Subject: Single-joint actuator test rig for our robotics lab

Hello,

We study how people feel forces that a machine makes up. For this we need a bench rig with one driven joint: a motor turns a crank, a person holds the ball handle at its end, and the rig measures the hand's forces and torques in all directions. Our controller then answers as a spring, a damper or a mass would. We build such rigs in our own workshop, two a year.

The joint should give 2.9 N m steadily and 7 N m for a few seconds, at up to 300 degrees/s. With the crank level, that must leave 9 N of steady lift at the hand. The hand must be able to push the joint back without feeling a heavy drive. We want a swing of at least 180 degrees and a reach of at least 190 mm, which we can shorten by 30 mm or more in steps of no more than 15 mm. People do yank the handle: it must stand 45 N in any direction.

The rig must know its angle as soon as it is switched on, and must hold still unless a hand is on the ball. We need an emergency stop that can lie anywhere near the user. It cuts the motor's power and leaves the electronics on. The crank may then come down, but must not damage the force measurement.

The space is 600 mm wide, 400 mm deep and 450 mm high, with the handle's sweep included and the stop excluded. One person carries the rig between benches, so keep it under 8 kg. Each bench has two holes, 368 mm apart, for M5 screws from below. We also clamp cameras and screens to the rig, up to 350 mm above the bench.

Power comes from our 24 V, 10 A supplies, and data goes through an RJ45 plug. The room is dry, and only trained staff use the rig.

Regards,
Head of the haptics workshop

The designer's answer:

**1. What the hand asks of the joint**

The crank weighs about 0.28 kg with its centre 107 mm out, and the sensor and handle weigh another 0.29 kg at the grip. At a reach of 210 mm, the level crank needs 9.81 × (0.28 × 0.107 + 0.29 × 0.21) = 0.9 N m just to stay up. Of 2.9 N m, (2.9 − 0.9) / 0.21 = 9.5 N is left for the hand.

The 45 N yank is a load of strength, not of torque: the joint gives way at 7 / 0.21 = 33 N. Pulled along the shaft, the yank bends the shaft with 45 × 0.21 = 9.45 N m. Pulled aslant, it also uses the 100 mm from ball to hub: 45 N × √(210² + 100²) = 10.5 N m, the worst case for the shaft.

**2. A drive that the hand can push back**

- *Direct drive* needs about three times the torque of a 60 mm frame servo. That takes three times its 1.05 kg of stator and rotor: 2.1 kg more, against 0.5 kg saved on pulleys and belt. The rig would reach its 8 kg limit before the motor's case has grown.
- *A 30:1 gearbox* multiplies the rotor's inertia by 900. A 0.33 kg rotor of 28 mm has 3.2 × 10⁻⁵ kg m², so the hand would feel 0.029 kg m², more than the crank and handle themselves (about 0.018).
- *One 3:1 belt stage* adds only 0.0003 kg m² from the rotor and about 0.0005 from the large pulley. I take this.

The motor gives 1.0 N m rated and 2.4 N m peak. Times 3, less 3% in the belt, that is 2.9 and 7 N m. At 300 degrees/s it turns at 150 rpm, far below its rated 1,200.

The belt is a T5, 16 mm wide, with 103 teeth, on pulleys of 20 and 60 teeth. Peak pull is 2.4 N m / 15.9 mm = 151 N, shared by eight teeth on the small pulley.

**3. Two plates, with the pulley between the bearings**

Two bearings side by side in one block, 10 mm between centres, would each take 9.45 N m / 10 mm = 945 N, and 0.01 mm of play would show as 0.2 mm at the grip. With the pulley between them the 6003 bearings stand 58.7 mm apart: 160 N each and 0.04 mm. A slanting yank and the belt's pull together bring the front one to about 310 N, a tenth of its static rating.

So the frame is two 5 mm plates, 52 mm apart on nine spacers. A 3 mm third plate on four more carries the electronics. Aluminium 6061-T6 keeps the rig portable: steel for the two large plates would add 2.7 kg and break the 8 kg limit.

Screws in 5.5 mm holes let the plates shift by 0.25 mm, or 15 minutes of arc between the bearings. Two spacers therefore have 8 mm spigots in fitted holes. They bring this down to about 3 minutes, an estimate still to be tested.

**4. Holding the rig down**

A 45 N forward pull at the raised ball, 286 mm up, tips the rig with 12.9 N m about the front plate's edge. The rig's weight takes about 3.4 N m of that. The bench screws enter the posts' feet, 45 mm behind the edge, and take about 110 N each. Posts directly behind the plate would give a lever of 15 mm and three times the pull. Acetal blocks, 30 mm deep, set them back.

The posts are 20 mm slotted profile, 400 mm high, so cameras clamp anywhere on them.

**5. Tensioning without an idler**

The motor slides along the rear plate. Its pilot runs in a 36.5 mm window, through which the small pulley's 36 mm flanges also pass. The window is only 50.5 mm long, so the motor's 62 mm flange covers it and no finger reaches the belt from behind. Four M5 screws go through the slots into a carrier, and an M4 jack screw in a fixed block draws the carrier away from the output.

**6. A hollow shaft, so that the leads need no slip ring**

The swing is limited, so two sensor leads can simply wind up. They pass an 8 mm bore and form a slack coil of 18 mm radius in the electronics box. A slip ring would add noise to strain-gauge signals for no gain.

The shaft is stainless steel 303, 17 mm. Where hub meets collar, with the keyway taken out, 10.5 N m gives 30 MPa. Trebled by the notches of keyway and shoulder, that is 90 MPa, against a yield of 190. The hub is pressed on over a key: 7 N m / 8.5 mm = 824 N on 2 × 11.5 mm is 36 MPa, even if the press fit carried nothing.

The front bearing is held by a shoulder and a circlip. The rear one floats on a wave washer, so heat can't jam the pair.

**7. Reach in steps**

The hub has four threads on a 21 mm square. The crank has two rows of 13 holes at half that pitch, so each 10.5 mm step finds four holes again. The tail ends 18 mm from the axis. After three steps, at 178.5 mm, its rounded corner reaches 50.9 mm down and passes the bench with 76 − 50.9 = 25.1 mm to spare; fingers need 25. Tolerances can use up that 0.1 mm, so the corners' radius must still grow from 12 to 16 mm, which leaves 25.9. A tail of 25 mm would leave 18, and a fourth step leaves 15.

The crank is 45 × 10 mm. Through a pair of countersinks a slanting yank gives 45 N × 216 mm / 430 mm³ = 23 MPa. Even 69 MPa at the holes' edges, three times as much, is far below the alloy's yield of 240. The crank bends by about 0.5 mm; at half the thickness it would be eight times that.

**8. Measuring the hand, not the motor**

Motor current would include the belt's loss: 3% of 7 N m is 1 N at the grip. A six-axis sensor (290 N, 10 N m) sits between crank and handle instead. The yank loads it with 45 N × 70 mm = 3.2 N m at most. The acetal handle stands 1 mm clear of the sensor's case and touches only the sensing side.

A conductive strip round the ball detects the hand. An absolute 18-bit encoder on the shaft's rear end gives the angle at switch-on, whatever the belt does.

**9. Power, stop and cables**

The drive board stands on 10 mm pillars behind the third plate, which also cools the brake resistor. Above 26.5 V the resistor takes 26.5² / 15 = 47 W; at peak torque and full speed the hand puts in 7 N m × 5.24 rad/s = 37 W, and losses leave less than that to return.

The stop box lies on a free cable. Its contact cuts the motor rail, and a second relay shorts the phases, so the crank sinks at an estimated 0.4 m/s. Motor and encoder leads are laid into slots in the box's wall with their plugs on, and gripped by bushes.

**Making two a year**

No tooling pays at this number.
- Milled, 6061-T6: three plates (the front one engraved), motor carrier, tension block, encoder bracket, hub, crank. Housing seats and spigot holes are bored in one clamping.
- Milled, acetal: two post blocks.
- Turned: 11 plain and 2 locating spacers, two housings, two sensor adapters, two landing pins (6061-T6); shaft, two sleeves, handle stud (303); handle (acetal).
- Sawn and tapped: two posts, 6063-T6.
- Cut and bent from 1.5 mm sheet, 5052-H32: belt cover.
- Printed in PA12: box and lid, whose many openings then need no machining.
- Etched and soldered: drive board.
- Bought: servo, belt, pulleys, bearings, circlip, washers, locknut, keys, encoder, force sensor, touch strip, stop station, connectors, glands, bushes, slot nuts, pillars, dowels, brake resistor, rubber tube for the landing pads, ties, cables, screws.

**Putting it together**

1. Fit housing, rear spacers, encoder bracket and tension block to the rear plate.
2. Pass the motor with its pulley through the window, add the carrier loosely, and hook on the belt.
3. Press the hub on to the shaft. Build front plate, landing pins with their pads, housing, bearing, shaft, sleeves, large pulley and spacers, and slide the belt cover over the spacers.
4. Slide the motor 4 mm toward the output and close the frame. The large pulley has no flanges and enters the belt from the side.
5. Tension the belt and lock the motor. Add wave washer, rear bearing, locknut and encoder.
6. Fit third plate, board and box, then blocks and posts.
7. Build sensor and handle on the crank, thread the leads, screw on the crank, tie the coil and close the lid. Set screws, stud and the screws of crank, handle and landing pins get thread lock.

A new belt means opening the frame again.

**Check against the brief**

- Torque 2.9 / 7 N m: not shown yet. The calculation gives 2.91 and 6.98 N m and leaves nothing for bearing friction, so it is to be measured; if it falls short, the large pulley needs more teeth.
- 300 degrees/s: met, 150 of the motor's 1,200 rpm.
- Hand's forces and torques in all directions: met, six axes.
- Steady lift of 9 N, crank level: met by calculation, 9.5 N. That leaves only 0.1 N m for friction, so it is to be tested; a larger pulley would help here too.
- Light to push back: low inertia; friction to be tested.
- Swing: met, 190 degrees between the landing pads.
- Reach: met, 210 mm, shortened by up to 31.5 mm in 10.5 mm steps. A fourth step would trap fingers under the tail; the lead tie in its holes stays there and bars it.
- 45 N yank: met for crank, shaft, bearings and sensor, with the rig bolted down. The hub's seat, only 11.5 mm long, the handle's stud and the frame's joints are to be tested. Loose on the bench, the rig bears only about 12 N at the raised ball.
- Space: met, 533 × 334 × 400 mm.
- Mass: met, 6.6 kg estimated; to be weighed.
- Bench holes and clamping height: met, 368 mm apart and 400 mm high.
- Angle at switch-on: met. Holding still without a hand: to be tested.
- Stop: met for its free place and for the cut, which leaves the electronics on. Landing on the bench, the ball would put an estimated 6 N m on the 10 N m sensor, so the crank lands on padded pins instead; to be tested.
- Supply: met at rated load, 24 V × 6 A = 144 W of 240 W. Peak draw is to be tested.
- RJ45: met.

Two points stay open. The crank is unguarded, since the hand must reach it: before release you must tell me who else can stand within its sweep, as it may need screens at the sides. The T5 grooves are wider than the belt's teeth (3.4 against 2.65 mm), so a reversal may be felt, as up to 2 × 0.75 × 210 / 47.7 = 6.6 mm at the grip, with both pulleys' play. If a trial confirms it, the pulleys need zero-backlash grooves.

Trade-offs I accept: there is no holding brake, bearings have shields only, and the box is open to dust and water, which suits a dry room.

Three things I don't accept: an open belt, fingers crushed between ball and bench, and a loose rig that tips on to its user. Against them the rig has:

1. A cover round belt and pulleys, since a hand fits into the 52 mm gap between the plates. It is a bent strip, hooked round the outer spacers and caught between the plates; the bench closes the gap below. Two 8 mm notches let a key reach the jack screw and the small pulley.
2. Two landing pins on the front plate, whose rubber pads catch the crank 5 degrees below level: 76 − 26 − 210 × sin 5° = 32 mm stay free under the ball, and fingers need 25. The pads stand 81 mm along the crank, 26 mm clear of its tail at the shortest reach. The motor's 7 N m, the crank's 0.9 and a 45 N push together bring 17.4 N m / 81 mm = 214 N on to a pad, which pulls the pin's M5 screw with about 540 N. The sensor's load in this landing, and the squeeze on a finger between crank and pad, are to be tested.
3. A warning engraved at the front plate's upper left, where its user sees it: to be used only with both bench screws in. Loose, the rig tips at about 12 N, and people yank with 45. The model below leaves the letters out, so the plate's drawing must carry them.

design.py (build123d, millimetres) builds the pieces and their assembly, and ends with product, the parts list, where each made piece names the folder of its shop programs. Its other words: bodies: what moves as one, the first standing still; joins: how the copies of a body hold; joints: a tree, each at 0 in the pose drawn; holds_by: the pair that keeps a setting, or hand, or load; couples: gears, screws, belts and cables; cables: drawn only; order: each copy with the way it comes from, and how far; show: about six seconds of the product at work; in_place: wound, tied or threaded where it sits; yearly: how many are made in a year; spec: the ratings, loads, sizes and flows of such a product; aside: pushed off its place meanwhile; drives: what moves each axis; tools: tool points with their payload. Part 1 of 3:

FILE: design.py
"""Single-joint actuator test rig: a servo motor turns a crank with a force-sensing ball handle through one toothed belt."""

import math

from build123d import *


# ---- Screws, holes and fits
PITCH = {2: 0.4, 3: 0.5, 4: 0.7, 5: 0.8, 6: 1.0}
CLEAR = {3: 3.4, 4: 4.5, 5: 5.5}
SINK = {3: 6.9, 4: 9.6, 5: 11.4}  # countersinks for ISO 10642
CAP_HEAD = {2: 3.8, 3: 5.5, 4: 7, 5: 8.5}  # ISO 4762
CAP_KEY = {2: 1.5, 3: 2.5, 4: 3, 5: 4}
SUNK_KEY = {3: 2, 4: 2.5, 5: 3}
SUNK_HEAD = 2.24  # head of ISO 10642, in diameters
SET_SCREW_L = 6
RUN_OUT = 3  # pitches drilled beyond a blind thread
LEAD_IN = 0.5  # chamfer of bores, pilots and shaft ends
EDGE = 0.3  # broken edge
SLIP = 0.03  # comes off a pilot that slides into an H7 bore
DOWEL_D, DOWEL_SLIP_D = 3, 3.1  # ISO 2338 m6: snug in a reamed hole, captive between two drilled blind ones

# ---- Frame: three plates on spacers
PLATE_H, PLATE_T, PLATE_R = 152, 5, 5
FRONT_L, REAR_L = 416, 312
THIRD_L, THIRD_T = 112, 3
GAP = 52  # between two plates
MID = PLATE_H / 2  # height of both axes
SPACER_D = 11
SPACER_TAP = 15
SPACER_PITCH, SPACER_ROWS = 100, 136
SPACER_END = 1.5 * SPACER_PITCH
SPACERS = [(i * SPACER_PITCH - SPACER_END, s * SPACER_ROWS / 2) for s in (1, -1) for i in range(4)] + [(-SPACER_END, 0)]
LOCATORS = [(SPACER_END, SPACER_ROWS / 2), (SPACER_END - SPACER_PITCH, -SPACER_ROWS / 2)]  # either side of the output shaft
PLAIN_SPACERS = [place for place in SPACERS if place not in LOCATORS]
LOCATOR_D, LOCATOR_L = 8, 2  # their spigots sit in H7 holes of both plates, which lines up the bearing seats
SPARE_HOLE = (SPACER_END, 0)
REAR_SPACERS = [(a * SPACER_PITCH / 2, b * SPACER_ROWS / 2) for b in (1, -1) for a in (-1, 1)]
REAR_Y = PLATE_T + GAP
BACK_Y = REAR_Y + PLATE_T
THIRD_Y = BACK_Y + GAP
COVER_T, COVER_HOOK, COVER_NOTCH = 1.5, 20, 8  # belt cover, bent round the outer spacers

# ---- Posts: profile 20 x 20, slot 5, on two blocks
BLOCK_W, BLOCK_D, BLOCK_R = 48, 30, 10
BLOCK_HOLES = (-62, 0, 62)
POST_X = (FRONT_L - BLOCK_W) / 2
POST_W, POST_R, POST_BORE = 20, 1.5, 4.2
POST_L = 400
POST_TAP = 15  # M5 in the foot's screw port, by which the rig is bolted to a bench
SLOT_W, SLOT_LIP = 5.3, 1.8
SLOT_ROOM, SLOT_SIDE, SLOT_DEEP = 11, 3.8, 6.3  # behind the lips
T_NUT_L, T_NUT_W, T_NUT_T, T_NUT_SIDE = 11.5, 8, 3.7, 2.4  # drop-in nut M5
T_NUT_NECK, T_NUT_RIB, T_NUT_END, T_NUT_BALL = 4.8, 0.8, 4, 2

# ---- Belt stage, T5
TOOTH_PITCH, BELT_W = 5, 16
BELT_TEETH = 103
LARGE_TEETH = 60
SMALL_TEETH = 20
BELT_BACK, BELT_LAND = 0.58, 0.42  # outside and inside the cords
BELT_TOOTH_H, BELT_ROOT, BELT_TIP = 1.2, 2.65, 1.8
GROOVE_H, GROOVE_TOP, GROOVE_FLOOR = 1.95, 3.4, 1.8
SMALL_R, LARGE_R = (n * TOOTH_PITCH / math.tau for n in (SMALL_TEETH, LARGE_TEETH))
BELT_Y = 38.5
LARGE_Y, LARGE_W = 29, 21
LARGE_HUB_D, LARGE_HUB_L = 65, 6
SMALL_W, SMALL_FLANGE_D, SMALL_FLANGE_T = 18, 36, 1.5
SMALL_HUB_D, SMALL_HUB_L = 23, 6


def centre_distance():
    """The distance between the pulleys at which the belt is taut."""
    span = BELT_TEETH * TOOTH_PITCH - math.pi * (SMALL_R + LARGE_R)
    centres = span / 2
    for _ in range(20):
        slope = math.asin((LARGE_R - SMALL_R) / centres)
        centres = (span / 2 - (LARGE_R - SMALL_R) * slope) / math.cos(slope)
    return centres


CENTRES = centre_distance()
BELT_SLOPE = math.asin((LARGE_R - SMALL_R) / CENTRES)
BELT_RUN = CENTRES * math.cos(BELT_SLOPE)
OUT_X = 89  # the crank's axis
MOTOR_X = OUT_X - CENTRES

# ---- Motor, 60 mm frame
MOTOR_W, MOTOR_L = 62, 140
MOTOR_SEAM, MOTOR_SCALLOP = 109, 5
MOTOR_COVER_W, MOTOR_COVER_T = 27, 3
OUTLET_L, OUTLET_H, OUTLET_OUT, OUTLET_AT = 24, 20, 15, 88  # of the encoder's lead
OUTLET_RIBS, OUTLET_RIB_PITCH = 4, 4
POWER_LEAD_AT = 112
MOTOR_FLANGE, MOTOR_SQUARE = 8, 50  # four holes 5.5 on a square
MOTOR_PILOT, MOTOR_PILOT_L = 36, 2  # h7
MOTOR_SHAFT, MOTOR_SHAFT_L, MOTOR_FLAT = 10, 32, 0.5
STATOR_D, STATOR_BORE, STATOR_SLOTS = 54, 29, 12
STATOR_FROM, STATOR_TO, WINDING_L = 24, 94, 9
ROTOR_D = 28
MOTOR_BEARING_D, MOTOR_BEARING_W, MOTOR_BEARINGS = 26, 8, (3, 107)  # two 6000
MOTOR_BOARD_D, MOTOR_BOARD_AT = 48, 122
CODE_DISC_D, CODE_DISC_AT = 36, 127

# ---- Motor carrier: it slides along the rear plate, drawn by a jack screw, to tension the belt
CARRIER_W, CARRIER_H, CARRIER_T = 67, 70, 8
CARRIER_BORE = 38
NOTCH_W, NOTCH_DEEP = 7, 5.5
SLIDE_FROM, SLIDE_TO = -72, -58  # how far the motor's axis can go along the slots; its flange covers the window
WINDOW_W = MOTOR_PILOT + 0.5  # the small pulley's flanges pass through it
TENSION_W, TENSION_H, TENSION_HOLES = 10, 24, 15
TENSION_X, TENSION_DROP = -136, 9
JACK_L, JACK_TAP = 50, 12
SLACKEN = 4  # the motor stands so much nearer the output while the large pulley enters the belt

# ---- Hollow output shaft and its bearings
SHAFT_D, SHAFT_TIGHT_D, SHAFT_SLIP_D = 17, 17.01, 16.99  # ground: m5 under the front bearing, g6 elsewhere
SHAFT_PRESS_D = 17.04  # ground u6: the hub, H7, is pressed on
SHAFT_BORE, COLLAR_D = 8, 21
BEARING_D, BEARING_W = 35, 10  # 6003-2Z
INNER_RING_D, OUTER_RING_BORE = 22.8, 29.2
HOUSING_D, HOUSING_FLOOR, HOUSING_BORE = 46, 9, 22
HOUSING_PCD, HOUSING_TAP = 36, 6
SPIGOT_D, SPIGOT_L = 26, 4
RELIEF_D, RELIEF_L = 30, 1  # keeps the shoulder off the inner ring
FRONT_HOUSING_L, REAR_HOUSING_L = 22.5, 20.5
CLIP_T, CLIP_B, CLIP_LUG = 1.5, 3.4, 5.4  # DIN 472 35 x 1.5
CLIP_GROOVE_D, CLIP_GROOVE_W = 37, 1.6
WAVE_D, WAVE_BORE, WAVE_T, WAVE_H = 34.6, 29, 0.4, 1.7  # 3.8 high when free
NUT_D, NUT_T, NUT_PITCH = 28, 5, 1  # KM3, M17 x 1
TAB_D, TAB_RING_D, TAB_T, TAB_DISH = 32, 24, 1, 25  # lock washer MB3
TAB_W, TAB_COUNT, TAB_TIP = 3.8, 11, 7
TAB_WAY_FLOOR = TAB_TIP - 0.2  # the groove for its inner tab also clocks the encoder ring
THREAD_Y, THREAD_RELIEF_D, THREAD_RELIEF_L = 83, 15.5, 2
SLEEVE_D, SLEEVE_BORE = 21, 17.1
KEY_W, KEY_DEEP, KEYWAY_TOP = 5, 3, 10.8  # DIN 6885, 5 x 5
HUB_KEY_L, PULLEY_KEY_L = 12, 20  # form B, which bears over the hub's whole seat, and form A
FRONT_BEARING_Y = PLATE_T + HOUSING_FLOOR
REAR_BEARING_Y = BACK_Y + HOUSING_FLOOR + WAVE_H
PULLEY_KEY_Y = LARGE_Y + (LARGE_W + LARGE_HUB_L) / 2
FRONT_SLEEVE_L = LARGE_Y - FRONT_BEARING_Y - BEARING_W
REAR_SLEEVE_L = REAR_BEARING_Y - LARGE_Y - LARGE_W - LARGE_HUB_L
TAB_Y = REAR_BEARING_Y + BEARING_W
NUT_Y = TAB_Y + TAB_T

# ---- Output encoder: a magnetic ring on the shaft's rear end and its reader on a bracket
RING_Y, RING_D, RING_BORE, RING_W = 90, 40.7, 15, 10
RING_HUB_D, RING_L, RING_SCREW_AT = 27, 18, 14
READER_L, READER_H, READER_SLEEVE = 35, 25, 4
READER_SCREWS, READER_REACH, READER_SINK = 28, 17, 3.2
READER_GAP = 0.2
READER_FACE = RING_D / 2 + READER_GAP
BRACKET_W, BRACKET_L, BRACKET_HOLES = 20, 38, 18
BRACKET_M3, BRACKET_M4 = 7, 9  # depths of the threads
BRACKET_H = RING_Y - BACK_Y
BRACKET_X = READER_FACE + READER_REACH
SHAFT_END = RING_Y + RING_L

# ---- Crank: any four of its holes fit the hub, which sets the reach
REACH = 210
CRANK_W, CRANK_T = 45, 10
CRANK_TAIL, CRANK_R = 18, 12
HOLE_PITCH, HOLE_COUNT = 10.5, 13
HUB_SQUARE = 2 * HOLE_PITCH
CRANK_HOLES = [((i - 1) * HOLE_PITCH, s * HUB_SQUARE / 2) for s in (1, -1) for i in range(HOLE_COUNT)]
LEAD_HOLE_D, LEAD_HOLE_X = 7, 165
HUB_W, HUB_T, HUB_GAP = 31, 12, 3
CABLE_WAY_W, CABLE_WAY_DEEP, SHAFT_NOTCH_L = 6, 4.5, 5
SHAFT_NOSE = HUB_GAP + HUB_T - 0.5
HUB_KEY_Y = SHAFT_NOSE - HUB_KEY_L / 2
KEY_SCREW_L = 5  # M4, on the key
CRANK_BACK = HUB_GAP + HUB_T
CRANK_FACE = CRANK_BACK + CRANK_T

# ---- Force sensor between its two adapters
SENSOR_D, SENSOR_H, SENSOR_BASE, SENSOR_OUTLET = 45, 15.7, 4.5, 2
ADAPTER_T = 8
SENSOR_BOSS_D, SENSOR_BOSS_H = 30, 0.7  # the sensing side
SENSOR_PCD, TOOL_PCD, SENSOR_TAP = 36, 22, 6
PILOT_D, PILOT_L = 10, 2
ADAPTER_PCD, BASE_PIN_R = 34, 10
BASE_SCREWS, CRANK_SCREWS, BASE_PIN = 0, 60, 90  # angle of each first hole
TOOL_SCREWS, TOOL_PIN = 0, 60
LONG_DOWEL_L, SHORT_DOWEL_L, PIN_DEEP = 16, 12, 4.5
OUTER_D, OUTER_T = 32, 5
BOSS_D, BOSS_L, BOSS_TAP = 12, 18, 13  # guides the handle's neck
WIRE_SLOT_W, WIRE_SLOT_R, WIRE_SLOT_FLOOR = 4, 4.5, 2

# ---- Handle on its stud
FLANGE_D, FLANGE_T, FLANGE_R = 48, 6.5, 1.2
NECK_D, FLANGE_BLEND, NECK_BLEND = 24, 10, 6
BALL_D, BALL_AT, TIP_D = 52, 54, 9
BAND_FROM, BAND_TO, BAND_T, BAND_END_R = 42, 51, 0.5, 1  # the touch strip: a knit, which stretches by the 12% between its edges
HANDLE_GAP = 0.3  # the handle touches only the sensing side
HANDLE_BORE_L, HANDLE_RECESS_D = 56, 32.2
WIRE_HOLE_D, BAND_WIRE_AT, FLANGE_WIRE_AT = 3, 48.5, 3.2
STUD_D, STUD_L = 9, 53  # the handle's spindle; the strip's wire runs beside it
JOURNAL_D, JOURNAL_L = 8, 21  # its end guides the ball, so that no preload has to carry the hand's moment
STUB_D, STUB_PLAY, STUB_SINK = 5, 0.1, 4.4  # a stub through the ball's tip, on which the screw seats steel to steel
STUD_THREAD_L, STUD_RELIEF_D, STUD_RELIEF_L = 11, 4.6, 2  # M6
STUD_TAP, STUD_CROSS_D, STUD_CROSS_AT = 11, 3, 12
HANDLE_RECESS = OUTER_T  # clear of the adapter's face: the handle is held at its tip alone, and grows freely with heat
HANDLE_L = BALL_AT + math.sqrt(BALL_D**2 - TIP_D**2) / 2
STUD_AT = OUTER_T + BOSS_L - HANDLE_GAP
STUD_END = HANDLE_L - STUD_AT - (SINK[3] - STUB_SINK) / 2
SENSOR_AT = CRANK_FACE + ADAPTER_T
OUTER_AT = SENSOR_AT + SENSOR_H
HANDLE_AT = OUTER_AT + HANDLE_GAP
REST = 5  # below level, with the crank on a landing pad
SWING = 180 + 2 * REST

# ---- Landing pins on the front plate: their rubber pads catch the crank before the ball meets the bench
LANDING_AT, LANDING_D, LANDING_TAP = 81, 16, 12  # the first is measured along the crank
PAD_D, PAD_BORE, PAD_L, PAD_AT, PAD_LIP = 20, 12, 12, 14, 2
LANDING_DROP = (CRANK_W + PAD_D) / 2 + SLIP  # from the crank's middle line
LANDING_R = math.hypot(LANDING_AT, LANDING_DROP)
LANDING_TURN = math.radians(REST) + math.atan2(LANDING_DROP, LANDING_AT)
LANDINGS = [(OUT_X + s * LANDING_R * math.cos(LANDING_TURN), -LANDING_R * math.sin(LANDING_TURN)) for s in (-1, 1)]

# ---- Cables' diameters
STOP_CABLE, POWER_CABLE, ENCODER_CABLE = 5.5, 6, 5
LEAD, CORE = 2.4, 1.7
READER_CABLE, SUPPLY_WIRE, BAND_WIRE = 4.5, 2.4, 0.8
READER_BEND, READER_LOOP_X = 25, 4  # the least radius that the reader's cable bears, and where its loop passes left of the phase lead

# ---- Cable ties
TIE_W, TIE_T, TIE_HEAD = 2.5, 0.9, (4.5, 4.5, 3.2)
TIE_HOLES, SLANT_TIE_HOLE = (5, 11), 8.5  # in pitches from the axis
SPACER_TIE_Y, SPACER_TIE_L, SPACER_TIE_TURN = 98, 15, 12

# ---- Slack coil of the crank's two leads in the box, and the saddle to which they are tied
COIL_R, COIL_PITCH, COIL_RISE = 18, 6, 30  # it winds in to R13 as the crank turns, so that the leads bend and hardly twist
SADDLE_W, SADDLE_L, SADDLE_H, SADDLE_WAY = 8, 7, 4, 1.5
SADDLE_Z, SADDLE_BEHIND = 69, 50  # height, and how far behind the third plate

# ---- Electronics box; its x runs to the left, its z to the rear
BOX_W, BOX_D, BOX_R, LID_T = 86, 63, 4, 5
BOX_H, BOX_WALL = 148, 3
BOX_Y, BOX_Z = THIRD_Y + THIRD_T, PLATE_H - BOX_H / 2
OVERHANG_T, OVERHANG_LEAN = 5, 19  # the top overhangs on the left, where the wall leans in under it
OVERHANG_WALL, SHELF_AT = 2, BOX_H / 2 + 6  # a shelf at 45 degrees leads back to the full width
BOX_SCREWS = (73, BOX_H - 12)
LUG_W, LUG_T = 7, 5
LID_BOSS_L, LID_PILOT, LID_SINK = 12, 2.3, 2.5
LID_LIP, FIT = 1.5, 0.4
LID_SCREW_DROP = 32
LID_SCREWS = [(s * BOX_SCREWS[0] / 2, -LID_SCREW_DROP) for s in (1, -1)] + [(0, s * (BOX_H / 2 - BOX_WALL - LUG_W / 2)) for s in (1, -1)]
VENT_L, VENT_W = 44, 2.5
VENT_PITCH, VENT_COUNT, VENT_ROWS = 6, 4, 70
INLET_AT = (29.5, 29)
INLET_W, INLET_L, INLET_EARS, INLET_UP = 12, 21, 29, 12
INLET_FLANGE_W, INLET_FLANGE_T, INLET_WAIST = 16, 3, 1
INLET_DOWN, INLET_PITCH = 12, 5.4
JACK_X = -21
JACK_W, JACK_H, JACK_D = 15.3, 13.3, 17.7  # RJ45
BOX_LIFT = 4  # the jack's mouth is flush with the top: the box goes on raised, and drops over it
LIGHT_X, LIGHT_D = -31, 2
BUSH_HOLE, BUSH_BORE, BUSH_D = 12, 9.5, 14.5  # snap bush
BUSH_HEAD, BUSH_L, BUSH_BARB, BUSH_PLAY = 1.5, 8, 0.4, 0.2
GRIP_HOLE, GRIP_FLATS, GRIP_PANEL, GRIP_CORD = 12, 10.8, 2.4, 6  # strain relief bush
GRIP_HEAD, GRIP_HEAD_T, GRIP_TAIL, GRIP_SPOT = 15, 6.4, 9.6, 17
ENTRIES = {"Phase": 22, "Reader": 60, "Encoder": 80}  # heights at which the leads enter
ENTRY_BEHIND = 52  # behind the third plate
ENTRY_SLOT = GRIP_CORD + FIT  # from each bush's seat to the rim: a lead is laid in with its plug on

# ---- Cable gland M12 x 1.5
GLAND_AT = (-25, 50)
GLAND_D, GLAND_AF, GLAND_H, GLAND_HEX = 12, 15, 21, 5
GLAND_THREAD_L, GLAND_RING, GLAND_NUT_AF, GLAND_NUT_T = 8, 1, 18, 5
GLAND_NECK, GLAND_SEAL, GLAND_BORE = 12.4, 9.8, 7
GLAND_HOLE, GLAND_PANEL, GLAND_SPOT = 12.4, 2, 22

# ---- Drive board
BOARD_W, BOARD_H, BOARD_T = 79, 131, 1.6
BOARD_Z, BOARD_TOP, BOARD_NOTCH, BOARD_R = 94, 54.5, 6.5, 1  # height of its origin, and its upper edge above that
BOARD_BOTTOM = BOARD_TOP - BOARD_H
BOARD_HOLE, BOARD_WAY = 2.2, (0, MID - BOARD_Z)
PILLAR_M, PILLAR_L, PILLAR_AF, PILLAR_STUD, PILLAR_TAP = 2, 10, 4, 3, 4
PILLARS = [(s * 35.5, y) for y in (24, -72) for s in (1, -1)]
BOARD_Y = BOX_Y + PILLAR_L
POWER_PLUG = dict(name="MSTB 2.5 HC, 16 A", pitch=5.08, ends=3.5, back=4.8, front=3.8, wall=0.8, high=12, top=22, pin=1.0, tail=3.9, hole=1.4, grams=0.8)
SCREW_PLUG = dict(name="MCV 1.5, 8 A, screw terminals", pitch=3.81, ends=2.6, back=4.25, front=3, wall=0.8, high=9.2, top=18, pin=0.8, tail=3.4, hole=1.2, grams=0.6)
SIGNAL_PLUG = dict(name="JST XH, 3 A", pitch=2.5, ends=2.45, back=2.35, front=3.4, wall=0.8, high=7, top=10, pin=0.64, tail=3.4, hole=1.0, grams=0.15)
SMALL_PLUG = dict(name="PicoBlade, 1 A", pitch=1.25, ends=1.5, back=2.05, front=1.15, wall=0.4, high=4.2, top=5.5, pin=0.3, tail=2.3, hole=0.5, grams=0.03)
SADDLE_FACE = BOX_WALL + SADDLE_H - BOX_W / 2
TIED_X = SADDLE_FACE + LEAD / 2
SOCKETS = {  # x, y, turn, poles, series
    "Supply": (8, 46, 0, 2, POWER_PLUG),
    "Phase": (-7, ENTRIES["Phase"] - BOARD_Z + 1, 0, 3, POWER_PLUG),
    "Stop": (GLAND_AT[0], 30, 0, 2, SCREW_PLUG),  # its cable passes the gland bare
    "Sensor": (TIED_X, -14, 90, 8, SMALL_PLUG),  # these two plugs pass end on through crank, shaft and board
    "Grip": (TIED_X, -3, 90, 2, SMALL_PLUG),
    "Reader": (21, ENTRIES["Reader"] - BOARD_Z, 90, 6, SIGNAL_PLUG),
    "Encoder": (22, 10, 90, 8, SIGNAL_PLUG),
}
JACK_Y = PLATE_H - BOARD_Z
JACK_PINS = [((3.5 - i) * 1.27, -14 - 2.54 * (i % 2)) for i in range(8)]  # from the mouth's middle
JACK_PEGS = [(s * 5.715, -7.65) for s in (1, -1)]
JACK_PIN_HOLE, JACK_PEG_HOLE = 0.8, 3.2

# ---- Brake resistor, TO-247: under the board, screwed to the third plate, which is its heat sink
RESISTOR_AT, RESISTOR_ACCESS = (15.5, -21), 7  # its screw, and the driver's hole in the board
RESISTOR_W, RESISTOR_L, RESISTOR_T, RESISTOR_EAR, RESISTOR_HOLE = 16, 21, 5, 6, 3.6
RESISTOR_PITCH, RESISTOR_REACH, RESISTOR_PIN, RESISTOR_PIN_HOLE = 10.9, 20, (0.6, 1.2), 1.5

# ---- Motor's in-line plug
LINE_PLUG_AT, LINE_PLUG_TURN = (12, 112, 144), -14
LINE_PLUG_W, LINE_PLUG_D, LINE_PLUG_L = 23, 12, 48

# ---- Stop box
STOP_AT, STOP_TURN = (-267, -111), 14.5
STOP_W, STOP_H, STOP_R = 68, 53, 5
STOP_SPLIT, STOP_ARCH, STOP_ARCH_W = 26, 6, 46  # the seam
STOP_BEVEL = (6, 5)
STOP_SCREWS = [(-26.5, 24.5), (26.5, -24.5)]
STOP_ENTRY_Z, STOP_KNOCKOUT, STOP_PANEL_W = 16, 21, 36
STOP_COLLAR_D, STOP_COLLAR_H, STOP_STEM_D = 29, 12, 18
STOP_HEAD_D, STOP_HEAD_H, STOP_TOP = 31.5, 17, 87
STOP_GRIPS, STOP_GRIP_PITCH, STOP_RING_D = 8, 10, 21  # groups of three notches; a ring on the crown
STOP_WALL, STOP_HOLE, STOP_NUT_T, STOP_TRAVEL = 2.5, 22.3, 8, 5
STOP_CONTACT = (10, 30, 30)

UP = (Align.CENTER, Align.CENTER, Align.MIN)
DOWN = (Align.CENTER, Align.CENTER, Align.MAX)
FLIP = Rot(180, 0, 0)


def front(x, y, z, turn=0):
    """A place whose z points at the viewer and whose y points up."""
    return Location(Plane((x, y, z), (1, 0, 0), (0, -1, 0))) * Rot(0, 0, turn)


def back(x, y, z, turn=0):
    """A place whose z points to the rear and whose y points up."""
    return Location(Plane((x, y, z), (-1, 0, 0), (0, 1, 0))) * Rot(0, 0, turn)


def ring_of(pcd, count, start):
    return [(pcd / 2 * math.cos(a), pcd / 2 * math.sin(a)) for a in (math.radians(start + 360 * i / count) for i in range(count))]


def square_of(across, along=None):
    return [(a * across / 2, b * (along or across) / 2) for a, b in ((1, 1), (-1, 1), (-1, -1), (1, -1))]


def tapped(d, deep):
    """A blind thread under each current location, with the drilled run-out below it."""
    Cylinder(d / 2, deep, align=DOWN, mode=Mode.SUBTRACT)
    Cylinder((d - PITCH[d]) / 2, deep + RUN_OUT * PITCH[d], align=DOWN, mode=Mode.SUBTRACT)


def sunk(d):
    """A countersunk clearance hole under each current location."""
    CounterSinkHole(CLEAR[d] / 2, SINK[d] / 2, counter_sink_angle=90)


def lead_in(d):
    """The chamfer of a bore's mouth under each current location."""
    Cone(d / 2, d / 2 + LEAD_IN, LEAD_IN, align=DOWN, mode=Mode.SUBTRACT)


def section(*corners):
    """Half of a round piece's section, from (diameter, z) corners."""
    with BuildSketch(Plane.XZ, mode=Mode.PRIVATE) as half:
        with BuildLine():
            Polyline(*[(d / 2, z) for d, z in corners], close=True)
        make_face()
    return half.sketch


HOUSING_HOLES = ring_of(HOUSING_PCD, 4, 45)
TENSION_SCREWS = [(TENSION_X, s * TENSION_HOLES / 2 - TENSION_DROP) for s in (1, -1)]
BRACKET_SCREWS = [(OUT_X - BRACKET_X, s * BRACKET_HOLES / 2) for s in (1, -1)]
BLOCK_SCREWS = [(s * POST_X, z) for s in (-1, 1) for z in BLOCK_HOLES]
THIRD_THREADS = {
    3: [(x, y + BOX_Z - MID) for x, y in square_of(*BOX_SCREWS)] + [(-RESISTOR_AT[0], RESISTOR_AT[1] + BOARD_Z - MID)],
    PILLAR_M: [(x, y + BOARD_Z - MID) for x, y in PILLARS],
}


# ======== Frame


def make_front_plate():
    with BuildPart() as plate:
        with BuildSketch():
            RectangleRounded(FRONT_L, PLATE_H, PLATE_R)
        extrude(amount=-PLATE_T)
        with Locations(*SPACERS, SPARE_HOLE, *BLOCK_SCREWS):
            sunk(5)
        with Locations(*LOCATORS):
            Hole(LOCATOR_D / 2)
        with Locations(*[Pos(x, y, -PLATE_T) * FLIP for x, y in LANDINGS]):  # the landing pins are screwed on from behind
            sunk(5)
        with Locations((OUT_X, 0)):  # seat and screws of the bearing housing
            Hole(SPIGOT_D / 2)
            with Locations(Pos(0, 0, -PLATE_T) * FLIP):
                lead_in(SPIGOT_D)
            with Locations(*HOUSING_HOLES):
                sunk(3)
    return plate.part


def make_rear_plate():
    with BuildPart() as plate:
        with BuildSketch():
            RectangleRounded(REAR_L, PLATE_H, PLATE_R)
            with Locations(((SLIDE_FROM + SLIDE_TO) / 2, 0)):
                SlotCenterToCenter(SLIDE_TO - SLIDE_FROM, WINDOW_W, mode=Mode.SUBTRACT)  # guides the motor's pilot
                with GridLocations(0, MOTOR_SQUARE, 1, 2):
                    SlotCenterToCenter(SLIDE_TO - SLIDE_FROM + MOTOR_SQUARE, CLEAR[5], mode=Mode.SUBTRACT)
        extrude(amount=-PLATE_T)
        with Locations(*SPACERS, SPARE_HOLE):
            Hole(CLEAR[5] / 2)
        with Locations(*LOCATORS):
            Hole(LOCATOR_D / 2, LOCATOR_L + LEAD_IN)
        with Locations(*TENSION_SCREWS, *BRACKET_SCREWS):
            Hole(CLEAR[4] / 2)
        with Locations((OUT_X, 0)):
            Hole(SPIGOT_D / 2)
            with Locations(Pos(0, 0, -PLATE_T) * FLIP):
                lead_in(SPIGOT_D)
            with Locations(*REAR_SPACERS):
                Hole(CLEAR[5] / 2)
            with Locations(*HOUSING_HOLES):
                sunk(3)
    return plate.part


def make_third_plate():
    with BuildPart() as plate:
        with BuildSketch():
            RectangleRounded(THIRD_L, PLATE_H, PLATE_R)
        extrude(amount=-THIRD_T)
        Hole(BUSH_HOLE / 2)  # way of the leads from the hollow shaft
        with Locations(*REAR_SPACERS):
            Hole(CLEAR[5] / 2)
        for d, places in THIRD_THREADS.items():
            with Locations(*places):
                Hole(d / 2)
    return plate.part


def make_spacer():
    with BuildPart() as spacer:
        Cylinder(SPACER_D / 2, GAP, align=UP)
        chamfer(spacer.edges().filter_by(GeomType.CIRCLE), EDGE)
        with Locations(Pos(0, 0, GAP), FLIP):
            tapped(5, SPACER_TAP)
    return spacer.part


def make_locating_spacer():
    with BuildPart() as spacer:
        with Locations((0, 0, -LOCATOR_L)):
            Cylinder((LOCATOR_D - SLIP) / 2, GAP + 2 * LOCATOR_L, align=UP)
        chamfer(spacer.edges().filter_by(GeomType.CIRCLE), LEAD_IN)
        Cylinder(SPACER_D / 2, GAP, align=UP)
        chamfer(spacer.edges().filter_by(GeomType.CIRCLE).sort_by(SortBy.RADIUS)[-2:], EDGE)
        with Locations(Pos(0, 0, GAP + LOCATOR_L), Pos(0, 0, -LOCATOR_L) * FLIP):
            tapped(5, SPACER_TAP)
            lead_in(5)
    return spacer.part


def make_post_block():
    with BuildPart() as block:
        Box(BLOCK_W, PLATE_H, BLOCK_D, align=UP)
        fillet(block.edges().filter_by(Axis.Y).group_by(Axis.Z)[-1], BLOCK_R)
        with Locations(*[(0, y, BLOCK_D) for y in BLOCK_HOLES]):
            Hole(CLEAR[5] / 2)
    return block.part


def make_belt_cover():
    """A bent strip, hooked round the outer spacers and caught between the plates; z runs from its rear edge forward."""
    inside = SPACER_D + FIT
    outside = inside + 2 * COVER_T
    with BuildPart() as cover:
        with BuildSketch():
            RectangleRounded(2 * SPACER_END + outside, SPACER_ROWS + outside, outside / 2)
            RectangleRounded(2 * SPACER_END + inside, SPACER_ROWS + inside, inside / 2, mode=Mode.SUBTRACT)
            Rectangle(2 * (SPACER_END - COVER_HOOK), PLATE_H, align=(Align.CENTER, Align.MAX), mode=Mode.SUBTRACT)  # the bench closes it here
        extrude(amount=GAP - FIT)
        with Locations((-SPACER_END - SPACER_D / 2, -TENSION_DROP, 0), (MOTOR_X, (SPACER_ROWS + SPACER_D) / 2, 0)):  # ways to the jack screw and the pulley's set screws
            Box(COVER_NOTCH, COVER_NOTCH, COVER_NOTCH, align=UP, mode=Mode.SUBTRACT)
    return cover.part


def make_landing_pin():
    lip, lip_d = PAD_AT + PAD_L, PAD_BORE + 2
    end = lip + PAD_LIP
    with BuildPart() as pin:
        neck = [(LANDING_D, PAD_AT), (PAD_BORE, PAD_AT), (PAD_BORE, lip), (lip_d, lip)]
        revolve(section((0, 0), (LANDING_D, 0), *neck, (lip_d, end - LEAD_IN), (lip_d - 2 * LEAD_IN, end), (0, end)).faces(), Axis.Z)
        with Locations(FLIP):
            tapped(5, LANDING_TAP)
    return pin.part


def make_landing_pad():
    with BuildPart() as pad:
        Cylinder(PAD_D / 2, PAD_L, align=UP)
        Hole(PAD_BORE / 2)
    return pad.part


def post_slot():
    """One T-slot's corners, for the face at +x."""
    face = POST_W / 2
    lip = [(face, SLOT_W / 2), (face - SLOT_LIP, SLOT_W / 2), (face - SLOT_LIP, SLOT_ROOM / 2)]
    side = lip + [(face - SLOT_SIDE, SLOT_ROOM / 2), (face - SLOT_DEEP, SLOT_ROOM / 2 - SLOT_DEEP + SLOT_SIDE)]
    return side + [(x, -y) for x, y in reversed(side)]


def make_post():
    with BuildPart() as post:
        with BuildSketch():
            RectangleRounded(POST_W, POST_W, POST_R)
            Circle(POST_BORE / 2, mode=Mode.SUBTRACT)
            with PolarLocations(0, 4):
                Polygon(*post_slot(), align=None, mode=Mode.SUBTRACT)
        extrude(amount=POST_L)
        Cylinder(5 / 2, POST_TAP, align=UP, mode=Mode.SUBTRACT)
    return post.part


# ======== Motor mount


def make_motor_carrier():
    with BuildPart() as carrier:
        Box(CARRIER_W, CARRIER_H, CARRIER_T, align=DOWN)
        Hole(CARRIER_BORE / 2)
        with Locations(Pos(0, 0, -CARRIER_T) * FLIP):
            lead_in(CARRIER_BORE)
        with Locations(*square_of(MOTOR_SQUARE)):
            Hole(5 / 2)
        Box(NOTCH_W, CARRIER_H, NOTCH_DEEP, align=(Align.CENTER, Align.MIN, Align.MAX), mode=Mode.SUBTRACT)  # lets a key reach the pulley's set screws
        with Locations(Location((-CARRIER_W / 2, -TENSION_DROP, -CARRIER_T / 2), (0, -90, 0))):
            tapped(4, JACK_TAP)
    return carrier.part


def make_tension_block():
    with BuildPart() as block:
        Box(TENSION_W, TENSION_H, CARRIER_T, align=DOWN)
        with GridLocations(0, TENSION_HOLES, 1, 2):
            Hole(4 / 2)
        with Locations(Location((-TENSION_W / 2, 0, -CARRIER_T / 2), (0, -90, 0))):
            Hole(CLEAR[4] / 2)
    return block.part


# ======== Output shaft


def housing(length):
    seat = [(BEARING_D + 2 * LEAD_IN, length), (BEARING_D, length - LEAD_IN), (BEARING_D, HOUSING_FLOOR)]
    bore = seat + [(RELIEF_D, HOUSING_FLOOR), (RELIEF_D, HOUSING_FLOOR - RELIEF_L), (HOUSING_BORE, HOUSING_FLOOR - RELIEF_L)]
    spigot = SPIGOT_D - SLIP
    with BuildPart() as cup:
        outside = [(spigot - 2 * LEAD_IN, -SPIGOT_L), (spigot, LEAD_IN - SPIGOT_L), (spigot, 0)]
        outside += [(HOUSING_D, 0), (HOUSING_D, length - LEAD_IN), (HOUSING_D - 2 * LEAD_IN, length)]
        revolve(section((HOUSING_BORE, -SPIGOT_L), *outside, *bore).faces(), Axis.Z)
        with Locations(*[Pos(x, y) * FLIP for x, y in HOUSING_HOLES]):
            tapped(3, HOUSING_TAP)
    return cup.part


def make_front_housing():
    with BuildPart() as cup:
        add(housing(FRONT_HOUSING_L))
        with Locations((0, 0, HOUSING_FLOOR + BEARING_W)):
            Cylinder(CLIP_GROOVE_D / 2, CLIP_GROOVE_W, align=UP, mode=Mode.SUBTRACT)
    return cup.part


def make_rear_housing():
    return housing(REAR_HOUSING_L)


def shaft_outline():
    """(diameter, z) from the hub's end to the encoder's end."""
    seat_end, ring = FRONT_BEARING_Y + BEARING_W, RING_BORE - 0.01
    return [
        (SHAFT_PRESS_D - LEAD_IN, -SHAFT_NOSE), (SHAFT_PRESS_D, LEAD_IN - SHAFT_NOSE), (SHAFT_PRESS_D, -HUB_GAP),
        (COLLAR_D, -HUB_GAP), (COLLAR_D, FRONT_BEARING_Y),
        (SHAFT_TIGHT_D, FRONT_BEARING_Y), (SHAFT_TIGHT_D, seat_end), (SHAFT_SLIP_D, seat_end + LEAD_IN),
        (SHAFT_SLIP_D, RING_Y - LEAD_IN), (SHAFT_SLIP_D - 2 * LEAD_IN, RING_Y),  # ends in M17 x 1, which the rear bearing passes
        (ring, RING_Y), (ring, SHAFT_END - LEAD_IN), (ring - 2 * LEAD_IN, SHAFT_END),
    ]


def make_output_shaft():
    mouth = SHAFT_BORE + 2 * LEAD_IN
    with BuildPart() as shaft:
        bore = [(mouth, SHAFT_END), (SHAFT_BORE, SHAFT_END - LEAD_IN), (SHAFT_BORE, LEAD_IN - SHAFT_NOSE), (mouth, -SHAFT_NOSE)]
        revolve(section(*shaft_outline(), *bore).faces(), Axis.Z)
        with BuildSketch(Plane.XY.offset(THREAD_Y)):  # the thread's relief
            Circle(SHAFT_D / 2)
            Circle(THREAD_RELIEF_D / 2, mode=Mode.SUBTRACT)
        extrude(amount=-THREAD_RELIEF_L, mode=Mode.SUBTRACT)
        with BuildSketch(Plane((0, SHAFT_D / 2 - KEY_DEEP, 0), (0, 0, 1), (0, 1, 0))):
            with Locations((PULLEY_KEY_Y, 0)):
                SlotOverall(PULLEY_KEY_L, KEY_W)
            with Locations((-SHAFT_NOSE, 0)):  # open to the end; its round end runs out in the collar
                SlotCenterToCenter(2 * HUB_KEY_L, KEY_W)
        extrude(amount=COLLAR_D / 2, mode=Mode.SUBTRACT)
        with BuildSketch(Plane((0, TAB_WAY_FLOOR, SHAFT_END), (0, 0, 1), (0, 1, 0))):  # groove for the lock washer's tab
            SlotCenterToCenter(2 * (SHAFT_END - TAB_Y), KEY_W)
        extrude(amount=KEY_W, mode=Mode.SUBTRACT)
        with BuildSketch(Plane((0, 0, -SHAFT_NOSE), (0, 0, 1), (1, 0, 0))):  # the leads come in from the hub's groove
            SlotOverall(2 * SHAFT_NOTCH_L, CABLE_WAY_W)
        extrude(amount=SHAFT_D, mode=Mode.SUBTRACT)
    return shaft.part


def sleeve(length):
    with BuildPart() as tube:
        Cylinder(SLEEVE_D / 2, length, align=UP)
        Hole(SLEEVE_BORE / 2)
        chamfer(tube.edges().filter_by(GeomType.CIRCLE), EDGE)
    return tube.part


def make_front_sleeve():
    return sleeve(FRONT_SLEEVE_L)


def make_rear_sleeve():
    return sleeve(REAR_SLEEVE_L)


def make_encoder_bracket():
    with BuildPart() as bracket:
        Box(BRACKET_W, BRACKET_L, BRACKET_H, align=UP)
        with Locations(*[(0, s * READER_SCREWS / 2, BRACKET_H) for s in (1, -1)]):
            tapped(3, BRACKET_M3)
        with Locations(*[Pos(0, s * BRACKET_HOLES / 2) * FLIP for s in (1, -1)]):
            tapped(4, BRACKET_M4)
    return bracket.part


# ======== Crank and handle; x runs from the axis to the handle, y down


def make_hub():
    with BuildPart() as hub:
        Box(HUB_W, HUB_W, HUB_T, align=DOWN)
        Hole(SHAFT_D / 2)
        with Locations(Pos(0, 0, -HUB_T) * FLIP):
            lead_in(SHAFT_D)
        with Locations(*square_of(HUB_SQUARE)):
            Hole(4 / 2)
        Box(KEY_W, KEYWAY_TOP, HUB_T, align=(Align.CENTER, Align.MAX, Align.MAX), mode=Mode.SUBTRACT)
        Box(HUB_W, CABLE_WAY_W, CABLE_WAY_DEEP, align=(Align.MIN, Align.CENTER, Align.MAX), mode=Mode.SUBTRACT)
        with Locations(Location((0, -HUB_W / 2, HUB_KEY_Y - CRANK_BACK), (90, 0, 0))):
            Cylinder(4 / 2, HUB_W / 2, align=DOWN, mode=Mode.SUBTRACT)  # set screw on the key
    return hub.part


def make_crank():
    with BuildPart() as crank:
        with BuildSketch() as outline:
            with Locations((-CRANK_TAIL, 0)):
                Rectangle(CRANK_TAIL + REACH, CRANK_W, align=(Align.MIN, Align.CENTER))
            fillet(outline.vertices().group_by(Axis.X)[0], CRANK_R)
            with Locations((REACH, 0)):
                Circle(CRANK_W / 2)
        extrude(amount=-CRANK_T)
        with Locations(*CRANK_HOLES):
            sunk(4)
        with Locations((LEAD_HOLE_X, 0)):
            Hole(LEAD_HOLE_D / 2)
        with Locations((REACH, 0)):  # pilot and dowel of the adapter
            Hole(PILOT_D / 2)
            lead_in(PILOT_D)
            with PolarLocations(BASE_PIN_R, 1, BASE_PIN):
                Hole(DOWEL_SLIP_D / 2, PIN_DEEP)
        with Locations(*[Pos(REACH + x, y, -CRANK_T) * FLIP for x, y in ring_of(ADAPTER_PCD, 3, CRANK_SCREWS)]):
            sunk(4)
    return crank.part


def make_inner_adapter():
    with BuildPart() as adapter:
        with Locations((0, 0, -PILOT_L)):
            Cylinder((PILOT_D - SLIP) / 2, ADAPTER_T + 2 * PILOT_L, align=UP)
        chamfer(adapter.edges().filter_by(GeomType.CIRCLE), LEAD_IN)
        Cylinder(SENSOR_D / 2, ADAPTER_T, align=UP)
        chamfer(adapter.edges().filter_by(GeomType.CIRCLE).sort_by(SortBy.RADIUS)[-2:], EDGE)
        with PolarLocations(ADAPTER_PCD / 2, 3, CRANK_SCREWS):
            Hole(4 / 2)
        with PolarLocations(BASE_PIN_R, 1, BASE_PIN):
            Hole(DOWEL_D / 2)
        with Locations(*[Pos(x, y) * FLIP for x, y in ring_of(SENSOR_PCD, 3, BASE_SCREWS)]):
            sunk(3)
    return adapter.part


def make_outer_adapter():
    top = OUTER_T + BOSS_L
    with BuildPart() as adapter:
        with Locations((0, 0, -PILOT_L)):
            Cylinder((PILOT_D - SLIP) / 2, PILOT_L, align=UP)
        Cylinder(OUTER_D / 2, OUTER_T, align=UP)
        Cylinder((BOSS_D - SLIP) / 2, top, align=UP)
        chamfer([adapter.edges().filter_by(GeomType.CIRCLE).sort_by(Axis.Z)[i] for i in (0, -1)], LEAD_IN)
        with Locations((0, 0, top)):
            tapped(6, BOSS_TAP)
        with Locations((0, 0, OUTER_T)):
            with PolarLocations(TOOL_PCD / 2, 3, TOOL_SCREWS):
                sunk(3)
            with PolarLocations(TOOL_PCD / 2, 1, TOOL_PIN):
                Hole(DOWEL_D / 2)
        with BuildSketch(Plane((-WIRE_SLOT_R, 0, top), (0, 0, 1), (-1, 0, 0))):  # way of the touch strip's wire
            SlotOverall(2 * (top - WIRE_SLOT_FLOOR), WIRE_SLOT_W)
        extrude(amount=OUTER_D / 2, mode=Mode.SUBTRACT)
    return adapter.part


def stud_outline():
    """(diameter, z) from the thread's tip to the stub's end."""
    journal, stub = JOURNAL_D - SLIP, STUB_D - STUB_PLAY
    return [
        (6 - 2 * LEAD_IN, -STUD_THREAD_L), (6, LEAD_IN - STUD_THREAD_L), (6, -STUD_RELIEF_L), (STUD_RELIEF_D, -STUD_RELIEF_L), (STUD_RELIEF_D, 0),
        (STUD_D, 0), (STUD_D, STUD_L - JOURNAL_L - LEAD_IN), (journal, STUD_L - JOURNAL_L),
        (journal, STUD_L - LEAD_IN), (journal - 2 * LEAD_IN, STUD_L), (stub, STUD_L), (stub, STUD_END),
    ]


def make_handle_stud():
    with BuildPart() as stud:
        revolve(section((0, -STUD_THREAD_L), *stud_outline(), (0, STUD_END)).faces(), Axis.Z)
        with Locations((0, 0, STUD_END)):
            tapped(3, STUD_TAP)
            Cone(0, STUB_SINK / 2, STUB_SINK / 2, align=DOWN, mode=Mode.SUBTRACT)
        with Locations(Location((0, 0, STUD_CROSS_AT), (90, 0, 0))):
            Hole(STUD_CROSS_D / 2)  # for a tommy bar
    return stud.part


def on_ball(z, under=0):
    """(radius, z) on the ball, or so far under its skin."""
    return math.sqrt((BALL_D / 2 - under) ** 2 - (z - BALL_AT) ** 2), z


def handle_section():
    """Half of the handle's outer shape: flange, neck and ball."""
    neck = on_ball(BALL_AT - math.sqrt(BALL_D**2 - NECK_D**2) / 2)
    with BuildSketch(mode=Mode.PRIVATE) as half:
        with BuildLine():
            Polyline((TIP_D / 2, HANDLE_L), (0, HANDLE_L), (0, 0), (FLANGE_D / 2, 0), (FLANGE_D / 2, FLANGE_T), (NECK_D / 2, FLANGE_T), neck)
            ThreePointArc(neck, on_ball(BALL_AT), (TIP_D / 2, HANDLE_L))
        make_face()
        for corner, radius in (((NECK_D / 2, FLANGE_T), FLANGE_BLEND), (neck, NECK_BLEND), ((FLANGE_D / 2, FLANGE_T), FLANGE_R)):
            fillet(half.vertices().sort_by_distance((*corner, 0))[0], radius)
    return half.sketch


def band_groove():
    """The shallow groove round the ball in which the touch strip lies flush."""
    under = BAND_T - BAND_END_R
    with BuildSketch(Plane.XZ, mode=Mode.PRIVATE) as groove:
        with BuildLine(mode=Mode.PRIVATE):
            middle = RadiusArc(on_ball(BAND_TO, under), on_ball(BAND_FROM, under), BALL_D / 2 - under)
        SlotArc(middle, 2 * BAND_END_R)
    return groove.sketch


def make_touch_strip():
    with BuildPart() as strip:
        revolve((band_groove() & Plane.XZ * handle_section()).faces(), Axis.Z)
    return strip.part


def make_handle():
    with BuildPart() as handle:
        revolve((Plane.XZ * handle_section()).faces(), Axis.Z)
        Cylinder(HANDLE_RECESS_D / 2, HANDLE_RECESS, align=UP, mode=Mode.SUBTRACT)
        Cylinder(BOSS_D / 2, HANDLE_BORE_L, align=UP, mode=Mode.SUBTRACT)
        Cylinder(JOURNAL_D / 2, STUD_AT + STUD_L, align=UP, mode=Mode.SUBTRACT)
        for d, z in ((HANDLE_RECESS_D, 0), (BOSS_D, HANDLE_RECESS)):
            with Locations(Pos(0, 0, z) * FLIP):
                lead_in(d)
        with Locations((0, 0, HANDLE_L)):
            CounterSinkHole(STUB_D / 2, SINK[3] / 2, counter_sink_angle=90)
        with PolarLocations(TOOL_PCD / 2, 1, TOOL_PIN):
            Cylinder(DOWEL_D / 2, HANDLE_RECESS + PIN_DEEP, align=UP, mode=Mode.SUBTRACT)
        with Locations(*[Location((0, 0, z), (0, -90, 0)) for z in (FLANGE_WIRE_AT, BAND_WIRE_AT)]):
            Cylinder(WIRE_HOLE_D / 2, BALL_D, align=UP, mode=Mode.SUBTRACT)
        revolve(band_groove().faces(), Axis.Z, mode=Mode.SUBTRACT)
    return handle.part


# ======== Electronics


def on_top(x, z):
    """A place on the box's top wall, z outward."""
    return Location((x, BOX_H / 2, z), (-90, 0, 0))


def on_side(name):
    """The place on the box's left wall where a lead enters, z outward."""
    return Location((BOX_W / 2, ENTRIES[name] - BOX_Z, ENTRY_BEHIND), (0, 90, 0))


SADDLE = Location((SADDLE_FACE, SADDLE_Z - BOX_Z, SADDLE_BEHIND), (0, 90, 0))  # on the right wall, z inward


def under_overhang(grown=0):
    """The room left free under the top's left edge."""
    lean, shelf = math.radians(OVERHANG_LEAN), SHELF_AT - grown * math.sqrt(2)
    wall = [(BOX_W / 2 - grown / math.cos(lean) - (BOX_H / 2 - OVERHANG_T - y) * math.tan(lean), y) for y in (BOX_H / 2, -BOX_H / 2)]
    with BuildPart(mode=Mode.PRIVATE) as room:
        with BuildSketch():
            Polygon(*wall, (BOX_W, -BOX_H / 2), (BOX_W, BOX_H / 2), align=None)
        extrude(amount=BOX_H)
        with BuildSketch(Plane.YZ):
            Polygon((shelf, 0), (shelf, BOX_H), (shelf - BOX_H, BOX_H), align=None)
        extrude(amount=BOX_W, mode=Mode.INTERSECT)
    return room.part


def box_inside(inset, deep):
    """The box's hollow up to that depth, set in from its walls."""
    with BuildPart(mode=Mode.PRIVATE) as hollow:
        with BuildSketch():
            RectangleRounded(BOX_W - 2 * (BOX_WALL + inset), BOX_H - 2 * (BOX_WALL + inset), BOX_R - BOX_WALL)
        extrude(amount=deep)
        add(under_overhang(OVERHANG_WALL + inset), mode=Mode.SUBTRACT)
    return hollow.part


def gland_seat(wall):
    """A gland's hole under each current location, with the wall thinned from inside for its nut."""
    Cylinder(GLAND_HOLE / 2, wall, align=DOWN, mode=Mode.SUBTRACT)
    with Locations((0, 0, -GLAND_PANEL)):
        Cylinder(GLAND_SPOT / 2, wall - GLAND_PANEL, align=DOWN, mode=Mode.SUBTRACT)


def make_box():
    board_top = PILLAR_L + BOARD_T
    with BuildPart() as box:
        with BuildSketch():
            RectangleRounded(BOX_W, BOX_H, BOX_R)
        extrude(amount=BOX_D)
        add([under_overhang(), box_inside(0, BOX_D)], mode=Mode.SUBTRACT)
        with BuildSketch():  # lugs for the screws into the third plate
            with Locations(*square_of(BOX_SCREWS[0] + 2, BOX_SCREWS[1] + 1)):
                RectangleRounded(LUG_W + 1, LUG_W, 2)
        extrude(amount=LUG_T)
        with BuildSketch(Plane.XY.offset(BOX_D)):  # bosses for the lid
            for x, y in LID_SCREWS:
                with Locations((x + math.copysign(1, x), y) if x else (x, y + math.copysign(1, y))):
                    SlotCenterToCenter(2, LUG_W, rotation=0 if x else 90)
        extrude(amount=-LID_BOSS_L)
        with Locations(*square_of(*BOX_SCREWS)):
            Hole(CLEAR[3] / 2, LUG_T)
        with Locations(*[(x, y, BOX_D) for x, y in LID_SCREWS]):
            Hole(LID_PILOT / 2, LID_BOSS_L)
        with Locations(on_top(*GLAND_AT)):
            gland_seat(BOX_WALL)
        with Locations(on_top(LIGHT_X, board_top + LIGHT_D / 2)):
            Hole(LIGHT_D / 2, BOX_WALL)
        with Locations(on_top(*INLET_AT)):
            Box(INLET_W + FIT, INLET_L + FIT, BOX_WALL, align=DOWN, mode=Mode.SUBTRACT)
        with Locations(on_top(JACK_X, board_top + JACK_H / 2)):
            Box(JACK_W + 2 * FIT, JACK_H + 2 * FIT, BOX_WALL, align=DOWN, mode=Mode.SUBTRACT)
        with Locations(SADDLE):
            Box(SADDLE_W, SADDLE_L, SADDLE_H, align=DOWN)
            with Locations((0, 0, -SADDLE_H)):  # way of the tie
                Box(SADDLE_W, TIE_W + 2 * FIT, SADDLE_WAY, align=UP, mode=Mode.SUBTRACT)
        for name in ENTRIES:  # seats of the strain relief bushes, thinned from inside
            with BuildSketch(Plane(on_side(name))):
                Circle(GRIP_HOLE / 2)
                Rectangle(GRIP_HOLE, GRIP_FLATS, mode=Mode.INTERSECT)
                Rectangle(BOX_D - ENTRY_BEHIND, ENTRY_SLOT, align=(Align.MAX, Align.CENTER))
            extrude(amount=-BOX_WALL, mode=Mode.SUBTRACT)
            with Locations(on_side(name) * Pos(0, 0, -GLAND_PANEL)):
                Cylinder(GRIP_SPOT / 2, BOX_WALL - GLAND_PANEL, align=DOWN, mode=Mode.SUBTRACT)
    return box.part

def make_box_lid():
    to_lid = Pos(0, 0, -BOX_D)
    lip, pocket = ((to_lid * box_inside(inset, BOX_D + z)).faces().sort_by(Axis.Z)[-1] for inset, z in ((FIT, 0), (FIT + LID_LIP, LID_T / 2)))
    with BuildPart() as lid:
        with BuildSketch():
            RectangleRounded(BOX_W, BOX_H, BOX_R)
        extrude(amount=LID_T)
        fillet(lid.edges().group_by(Axis.Z)[-1], BOX_R - LEAD_IN)
        add(to_lid * under_overhang(), mode=Mode.SUBTRACT)
        extrude(lip, -LID_LIP)  # the lip that locates it
        extrude(pocket, -LID_LIP - LID_T / 2, mode=Mode.SUBTRACT)
        with Locations(*LID_SCREWS):  # pads on the box's bosses
            Box(LUG_W, LUG_W, LID_T / 2, align=UP)
            Box(LUG_W + 1, LUG_W + 1, LID_LIP, align=DOWN, mode=Mode.SUBTRACT)
        with Locations(*[(BOX_W / 2, z - BOX_Z) for z in ENTRIES.values()]):  # tongues that close the leads' slots
            Box(GLAND_PANEL, ENTRY_SLOT - 2 * FIT, BOX_D - ENTRY_BEHIND - GRIP_HOLE / 2, align=(Align.MAX, Align.CENTER, Align.MAX))
        with Locations(*[(x, y, LID_T) for x, y in LID_SCREWS]):
            CounterBoreHole(CLEAR[3] / 2, 3, LID_SINK)
        with BuildSketch():
            with GridLocations(0, VENT_ROWS, 1, 2):
                with GridLocations(0, VENT_PITCH, 1, VENT_COUNT):
                    SlotOverall(VENT_L, VENT_W)
        extrude(amount=LID_T, mode=Mode.SUBTRACT)
    return lid.part


def socket_place(name):
    x, y, turn = SOCKETS[name][:3]
    return Location((x, y, BOARD_T), (0, 0, turn))


def board_outline():
    with BuildSketch(mode=Mode.PRIVATE) as outline:
        with Locations((0, BOARD_TOP)):
            Rectangle(BOARD_W, BOARD_H, align=(Align.CENTER, Align.MAX))
        with Locations((BOARD_W / 2, BOARD_TOP), (-BOARD_W / 2, BOARD_TOP)):  # the box's lugs pass here
            Rectangle(2 * BOARD_NOTCH, 2 * BOARD_NOTCH, mode=Mode.SUBTRACT)
        fillet(outline.vertices(), BOARD_R)
        for place, d in ((BOARD_WAY, BUSH_HOLE), (RESISTOR_AT, RESISTOR_ACCESS)):
            with Locations(place):
                Circle(d / 2, mode=Mode.SUBTRACT)
    return outline.sketch


def make_drive_board():
    with BuildPart() as board:
        extrude(board_outline(), BOARD_T)
        with Locations(*PILLARS):
            Hole(BOARD_HOLE / 2)
        for name, (*_, poles, series) in SOCKETS.items():
            with Locations(socket_place(name)), GridLocations(series["pitch"], 0, poles, 1):
                Hole(series["hole"] / 2)
        with Locations((RESISTOR_AT[0] + RESISTOR_REACH, RESISTOR_AT[1])), GridLocations(0, RESISTOR_PITCH, 1, 2):
            Hole(RESISTOR_PIN_HOLE / 2)
        with Locations((JACK_X, JACK_Y)):
            with Locations(*JACK_PINS):
                Hole(JACK_PIN_HOLE / 2)
            with Locations(*JACK_PEGS):
                Hole(JACK_PEG_HOLE / 2)
    return board.part


# ======== Bought: belt stage


def belt_point(s, out):
    """The point s along the belt, clockwise from the top of the small pulley, and so far outside the pitch line."""
    large_wrap = LARGE_R * (math.pi + 2 * BELT_SLOPE)
    s %= BELT_TEETH * TOOTH_PITCH
    if s < BELT_RUN:
        centre, radius, angle, along = 0, SMALL_R, math.pi / 2 + BELT_SLOPE, s
    elif s < 2 * BELT_RUN + large_wrap:
        wrapped = min(s - BELT_RUN, large_wrap)
        centre, radius, angle, along = CENTRES, LARGE_R, math.pi / 2 + BELT_SLOPE - wrapped / LARGE_R, s - BELT_RUN - wrapped
    else:
        centre, radius, angle, along = 0, SMALL_R, -math.pi / 2 - BELT_SLOPE - (s - 2 * BELT_RUN - large_wrap) / SMALL_R, 0
    return centre + (radius + out) * math.cos(angle) + along * math.sin(angle), (radius + out) * math.sin(angle) - along * math.cos(angle)


FIRST_TOOTH = BELT_RUN + LARGE_R * (math.pi / 2 + BELT_SLOPE - math.radians(REST))  # in the groove that lines up with the crank
SMALL_TOOTH = belt_point(FIRST_TOOTH + TOOTH_PITCH * (BELT_TEETH // 2), 0)
SMALL_TURN = -math.degrees(math.atan2(SMALL_TOOTH[1], SMALL_TOOTH[0])) % (360 / SMALL_TEETH)


def make_belt():
    tooth = [(-BELT_ROOT / 2, 0), (-BELT_TIP / 2, BELT_TOOTH_H), (BELT_TIP / 2, BELT_TOOTH_H), (BELT_ROOT / 2, 0)]
    top1, top2 = belt_point(0, BELT_BACK), belt_point(BELT_RUN, BELT_BACK)
    low1, low2 = (top1[0], -top1[1]), (top2[0], -top2[1])
    with BuildPart() as belt:
        with BuildSketch():
            with BuildLine():
                Line(top1, top2)
                ThreePointArc(top2, (CENTRES + LARGE_R + BELT_BACK, 0), low2)
                Line(low2, low1)
                ThreePointArc(low1, (-SMALL_R - BELT_BACK, 0), top1)
            make_face()
            Polygon(*[belt_point(FIRST_TOOTH + k * TOOTH_PITCH + u, -BELT_LAND - h) for k in range(BELT_TEETH) for u, h in tooth][::-1], align=None, mode=Mode.SUBTRACT)
        extrude(amount=BELT_W / 2, both=True)
    return belt.part


def toothed(teeth):
    tip = teeth * TOOTH_PITCH / math.tau - BELT_LAND
    with BuildSketch(mode=Mode.PRIVATE) as wheel:
        Circle(tip)
        with PolarLocations(tip, teeth):
            Polygon((0, GROOVE_TOP / 2), (-GROOVE_H, GROOVE_FLOOR / 2), (-GROOVE_H, -GROOVE_FLOOR / 2), (0, -GROOVE_TOP / 2), align=None, mode=Mode.SUBTRACT)
    return wheel.sketch
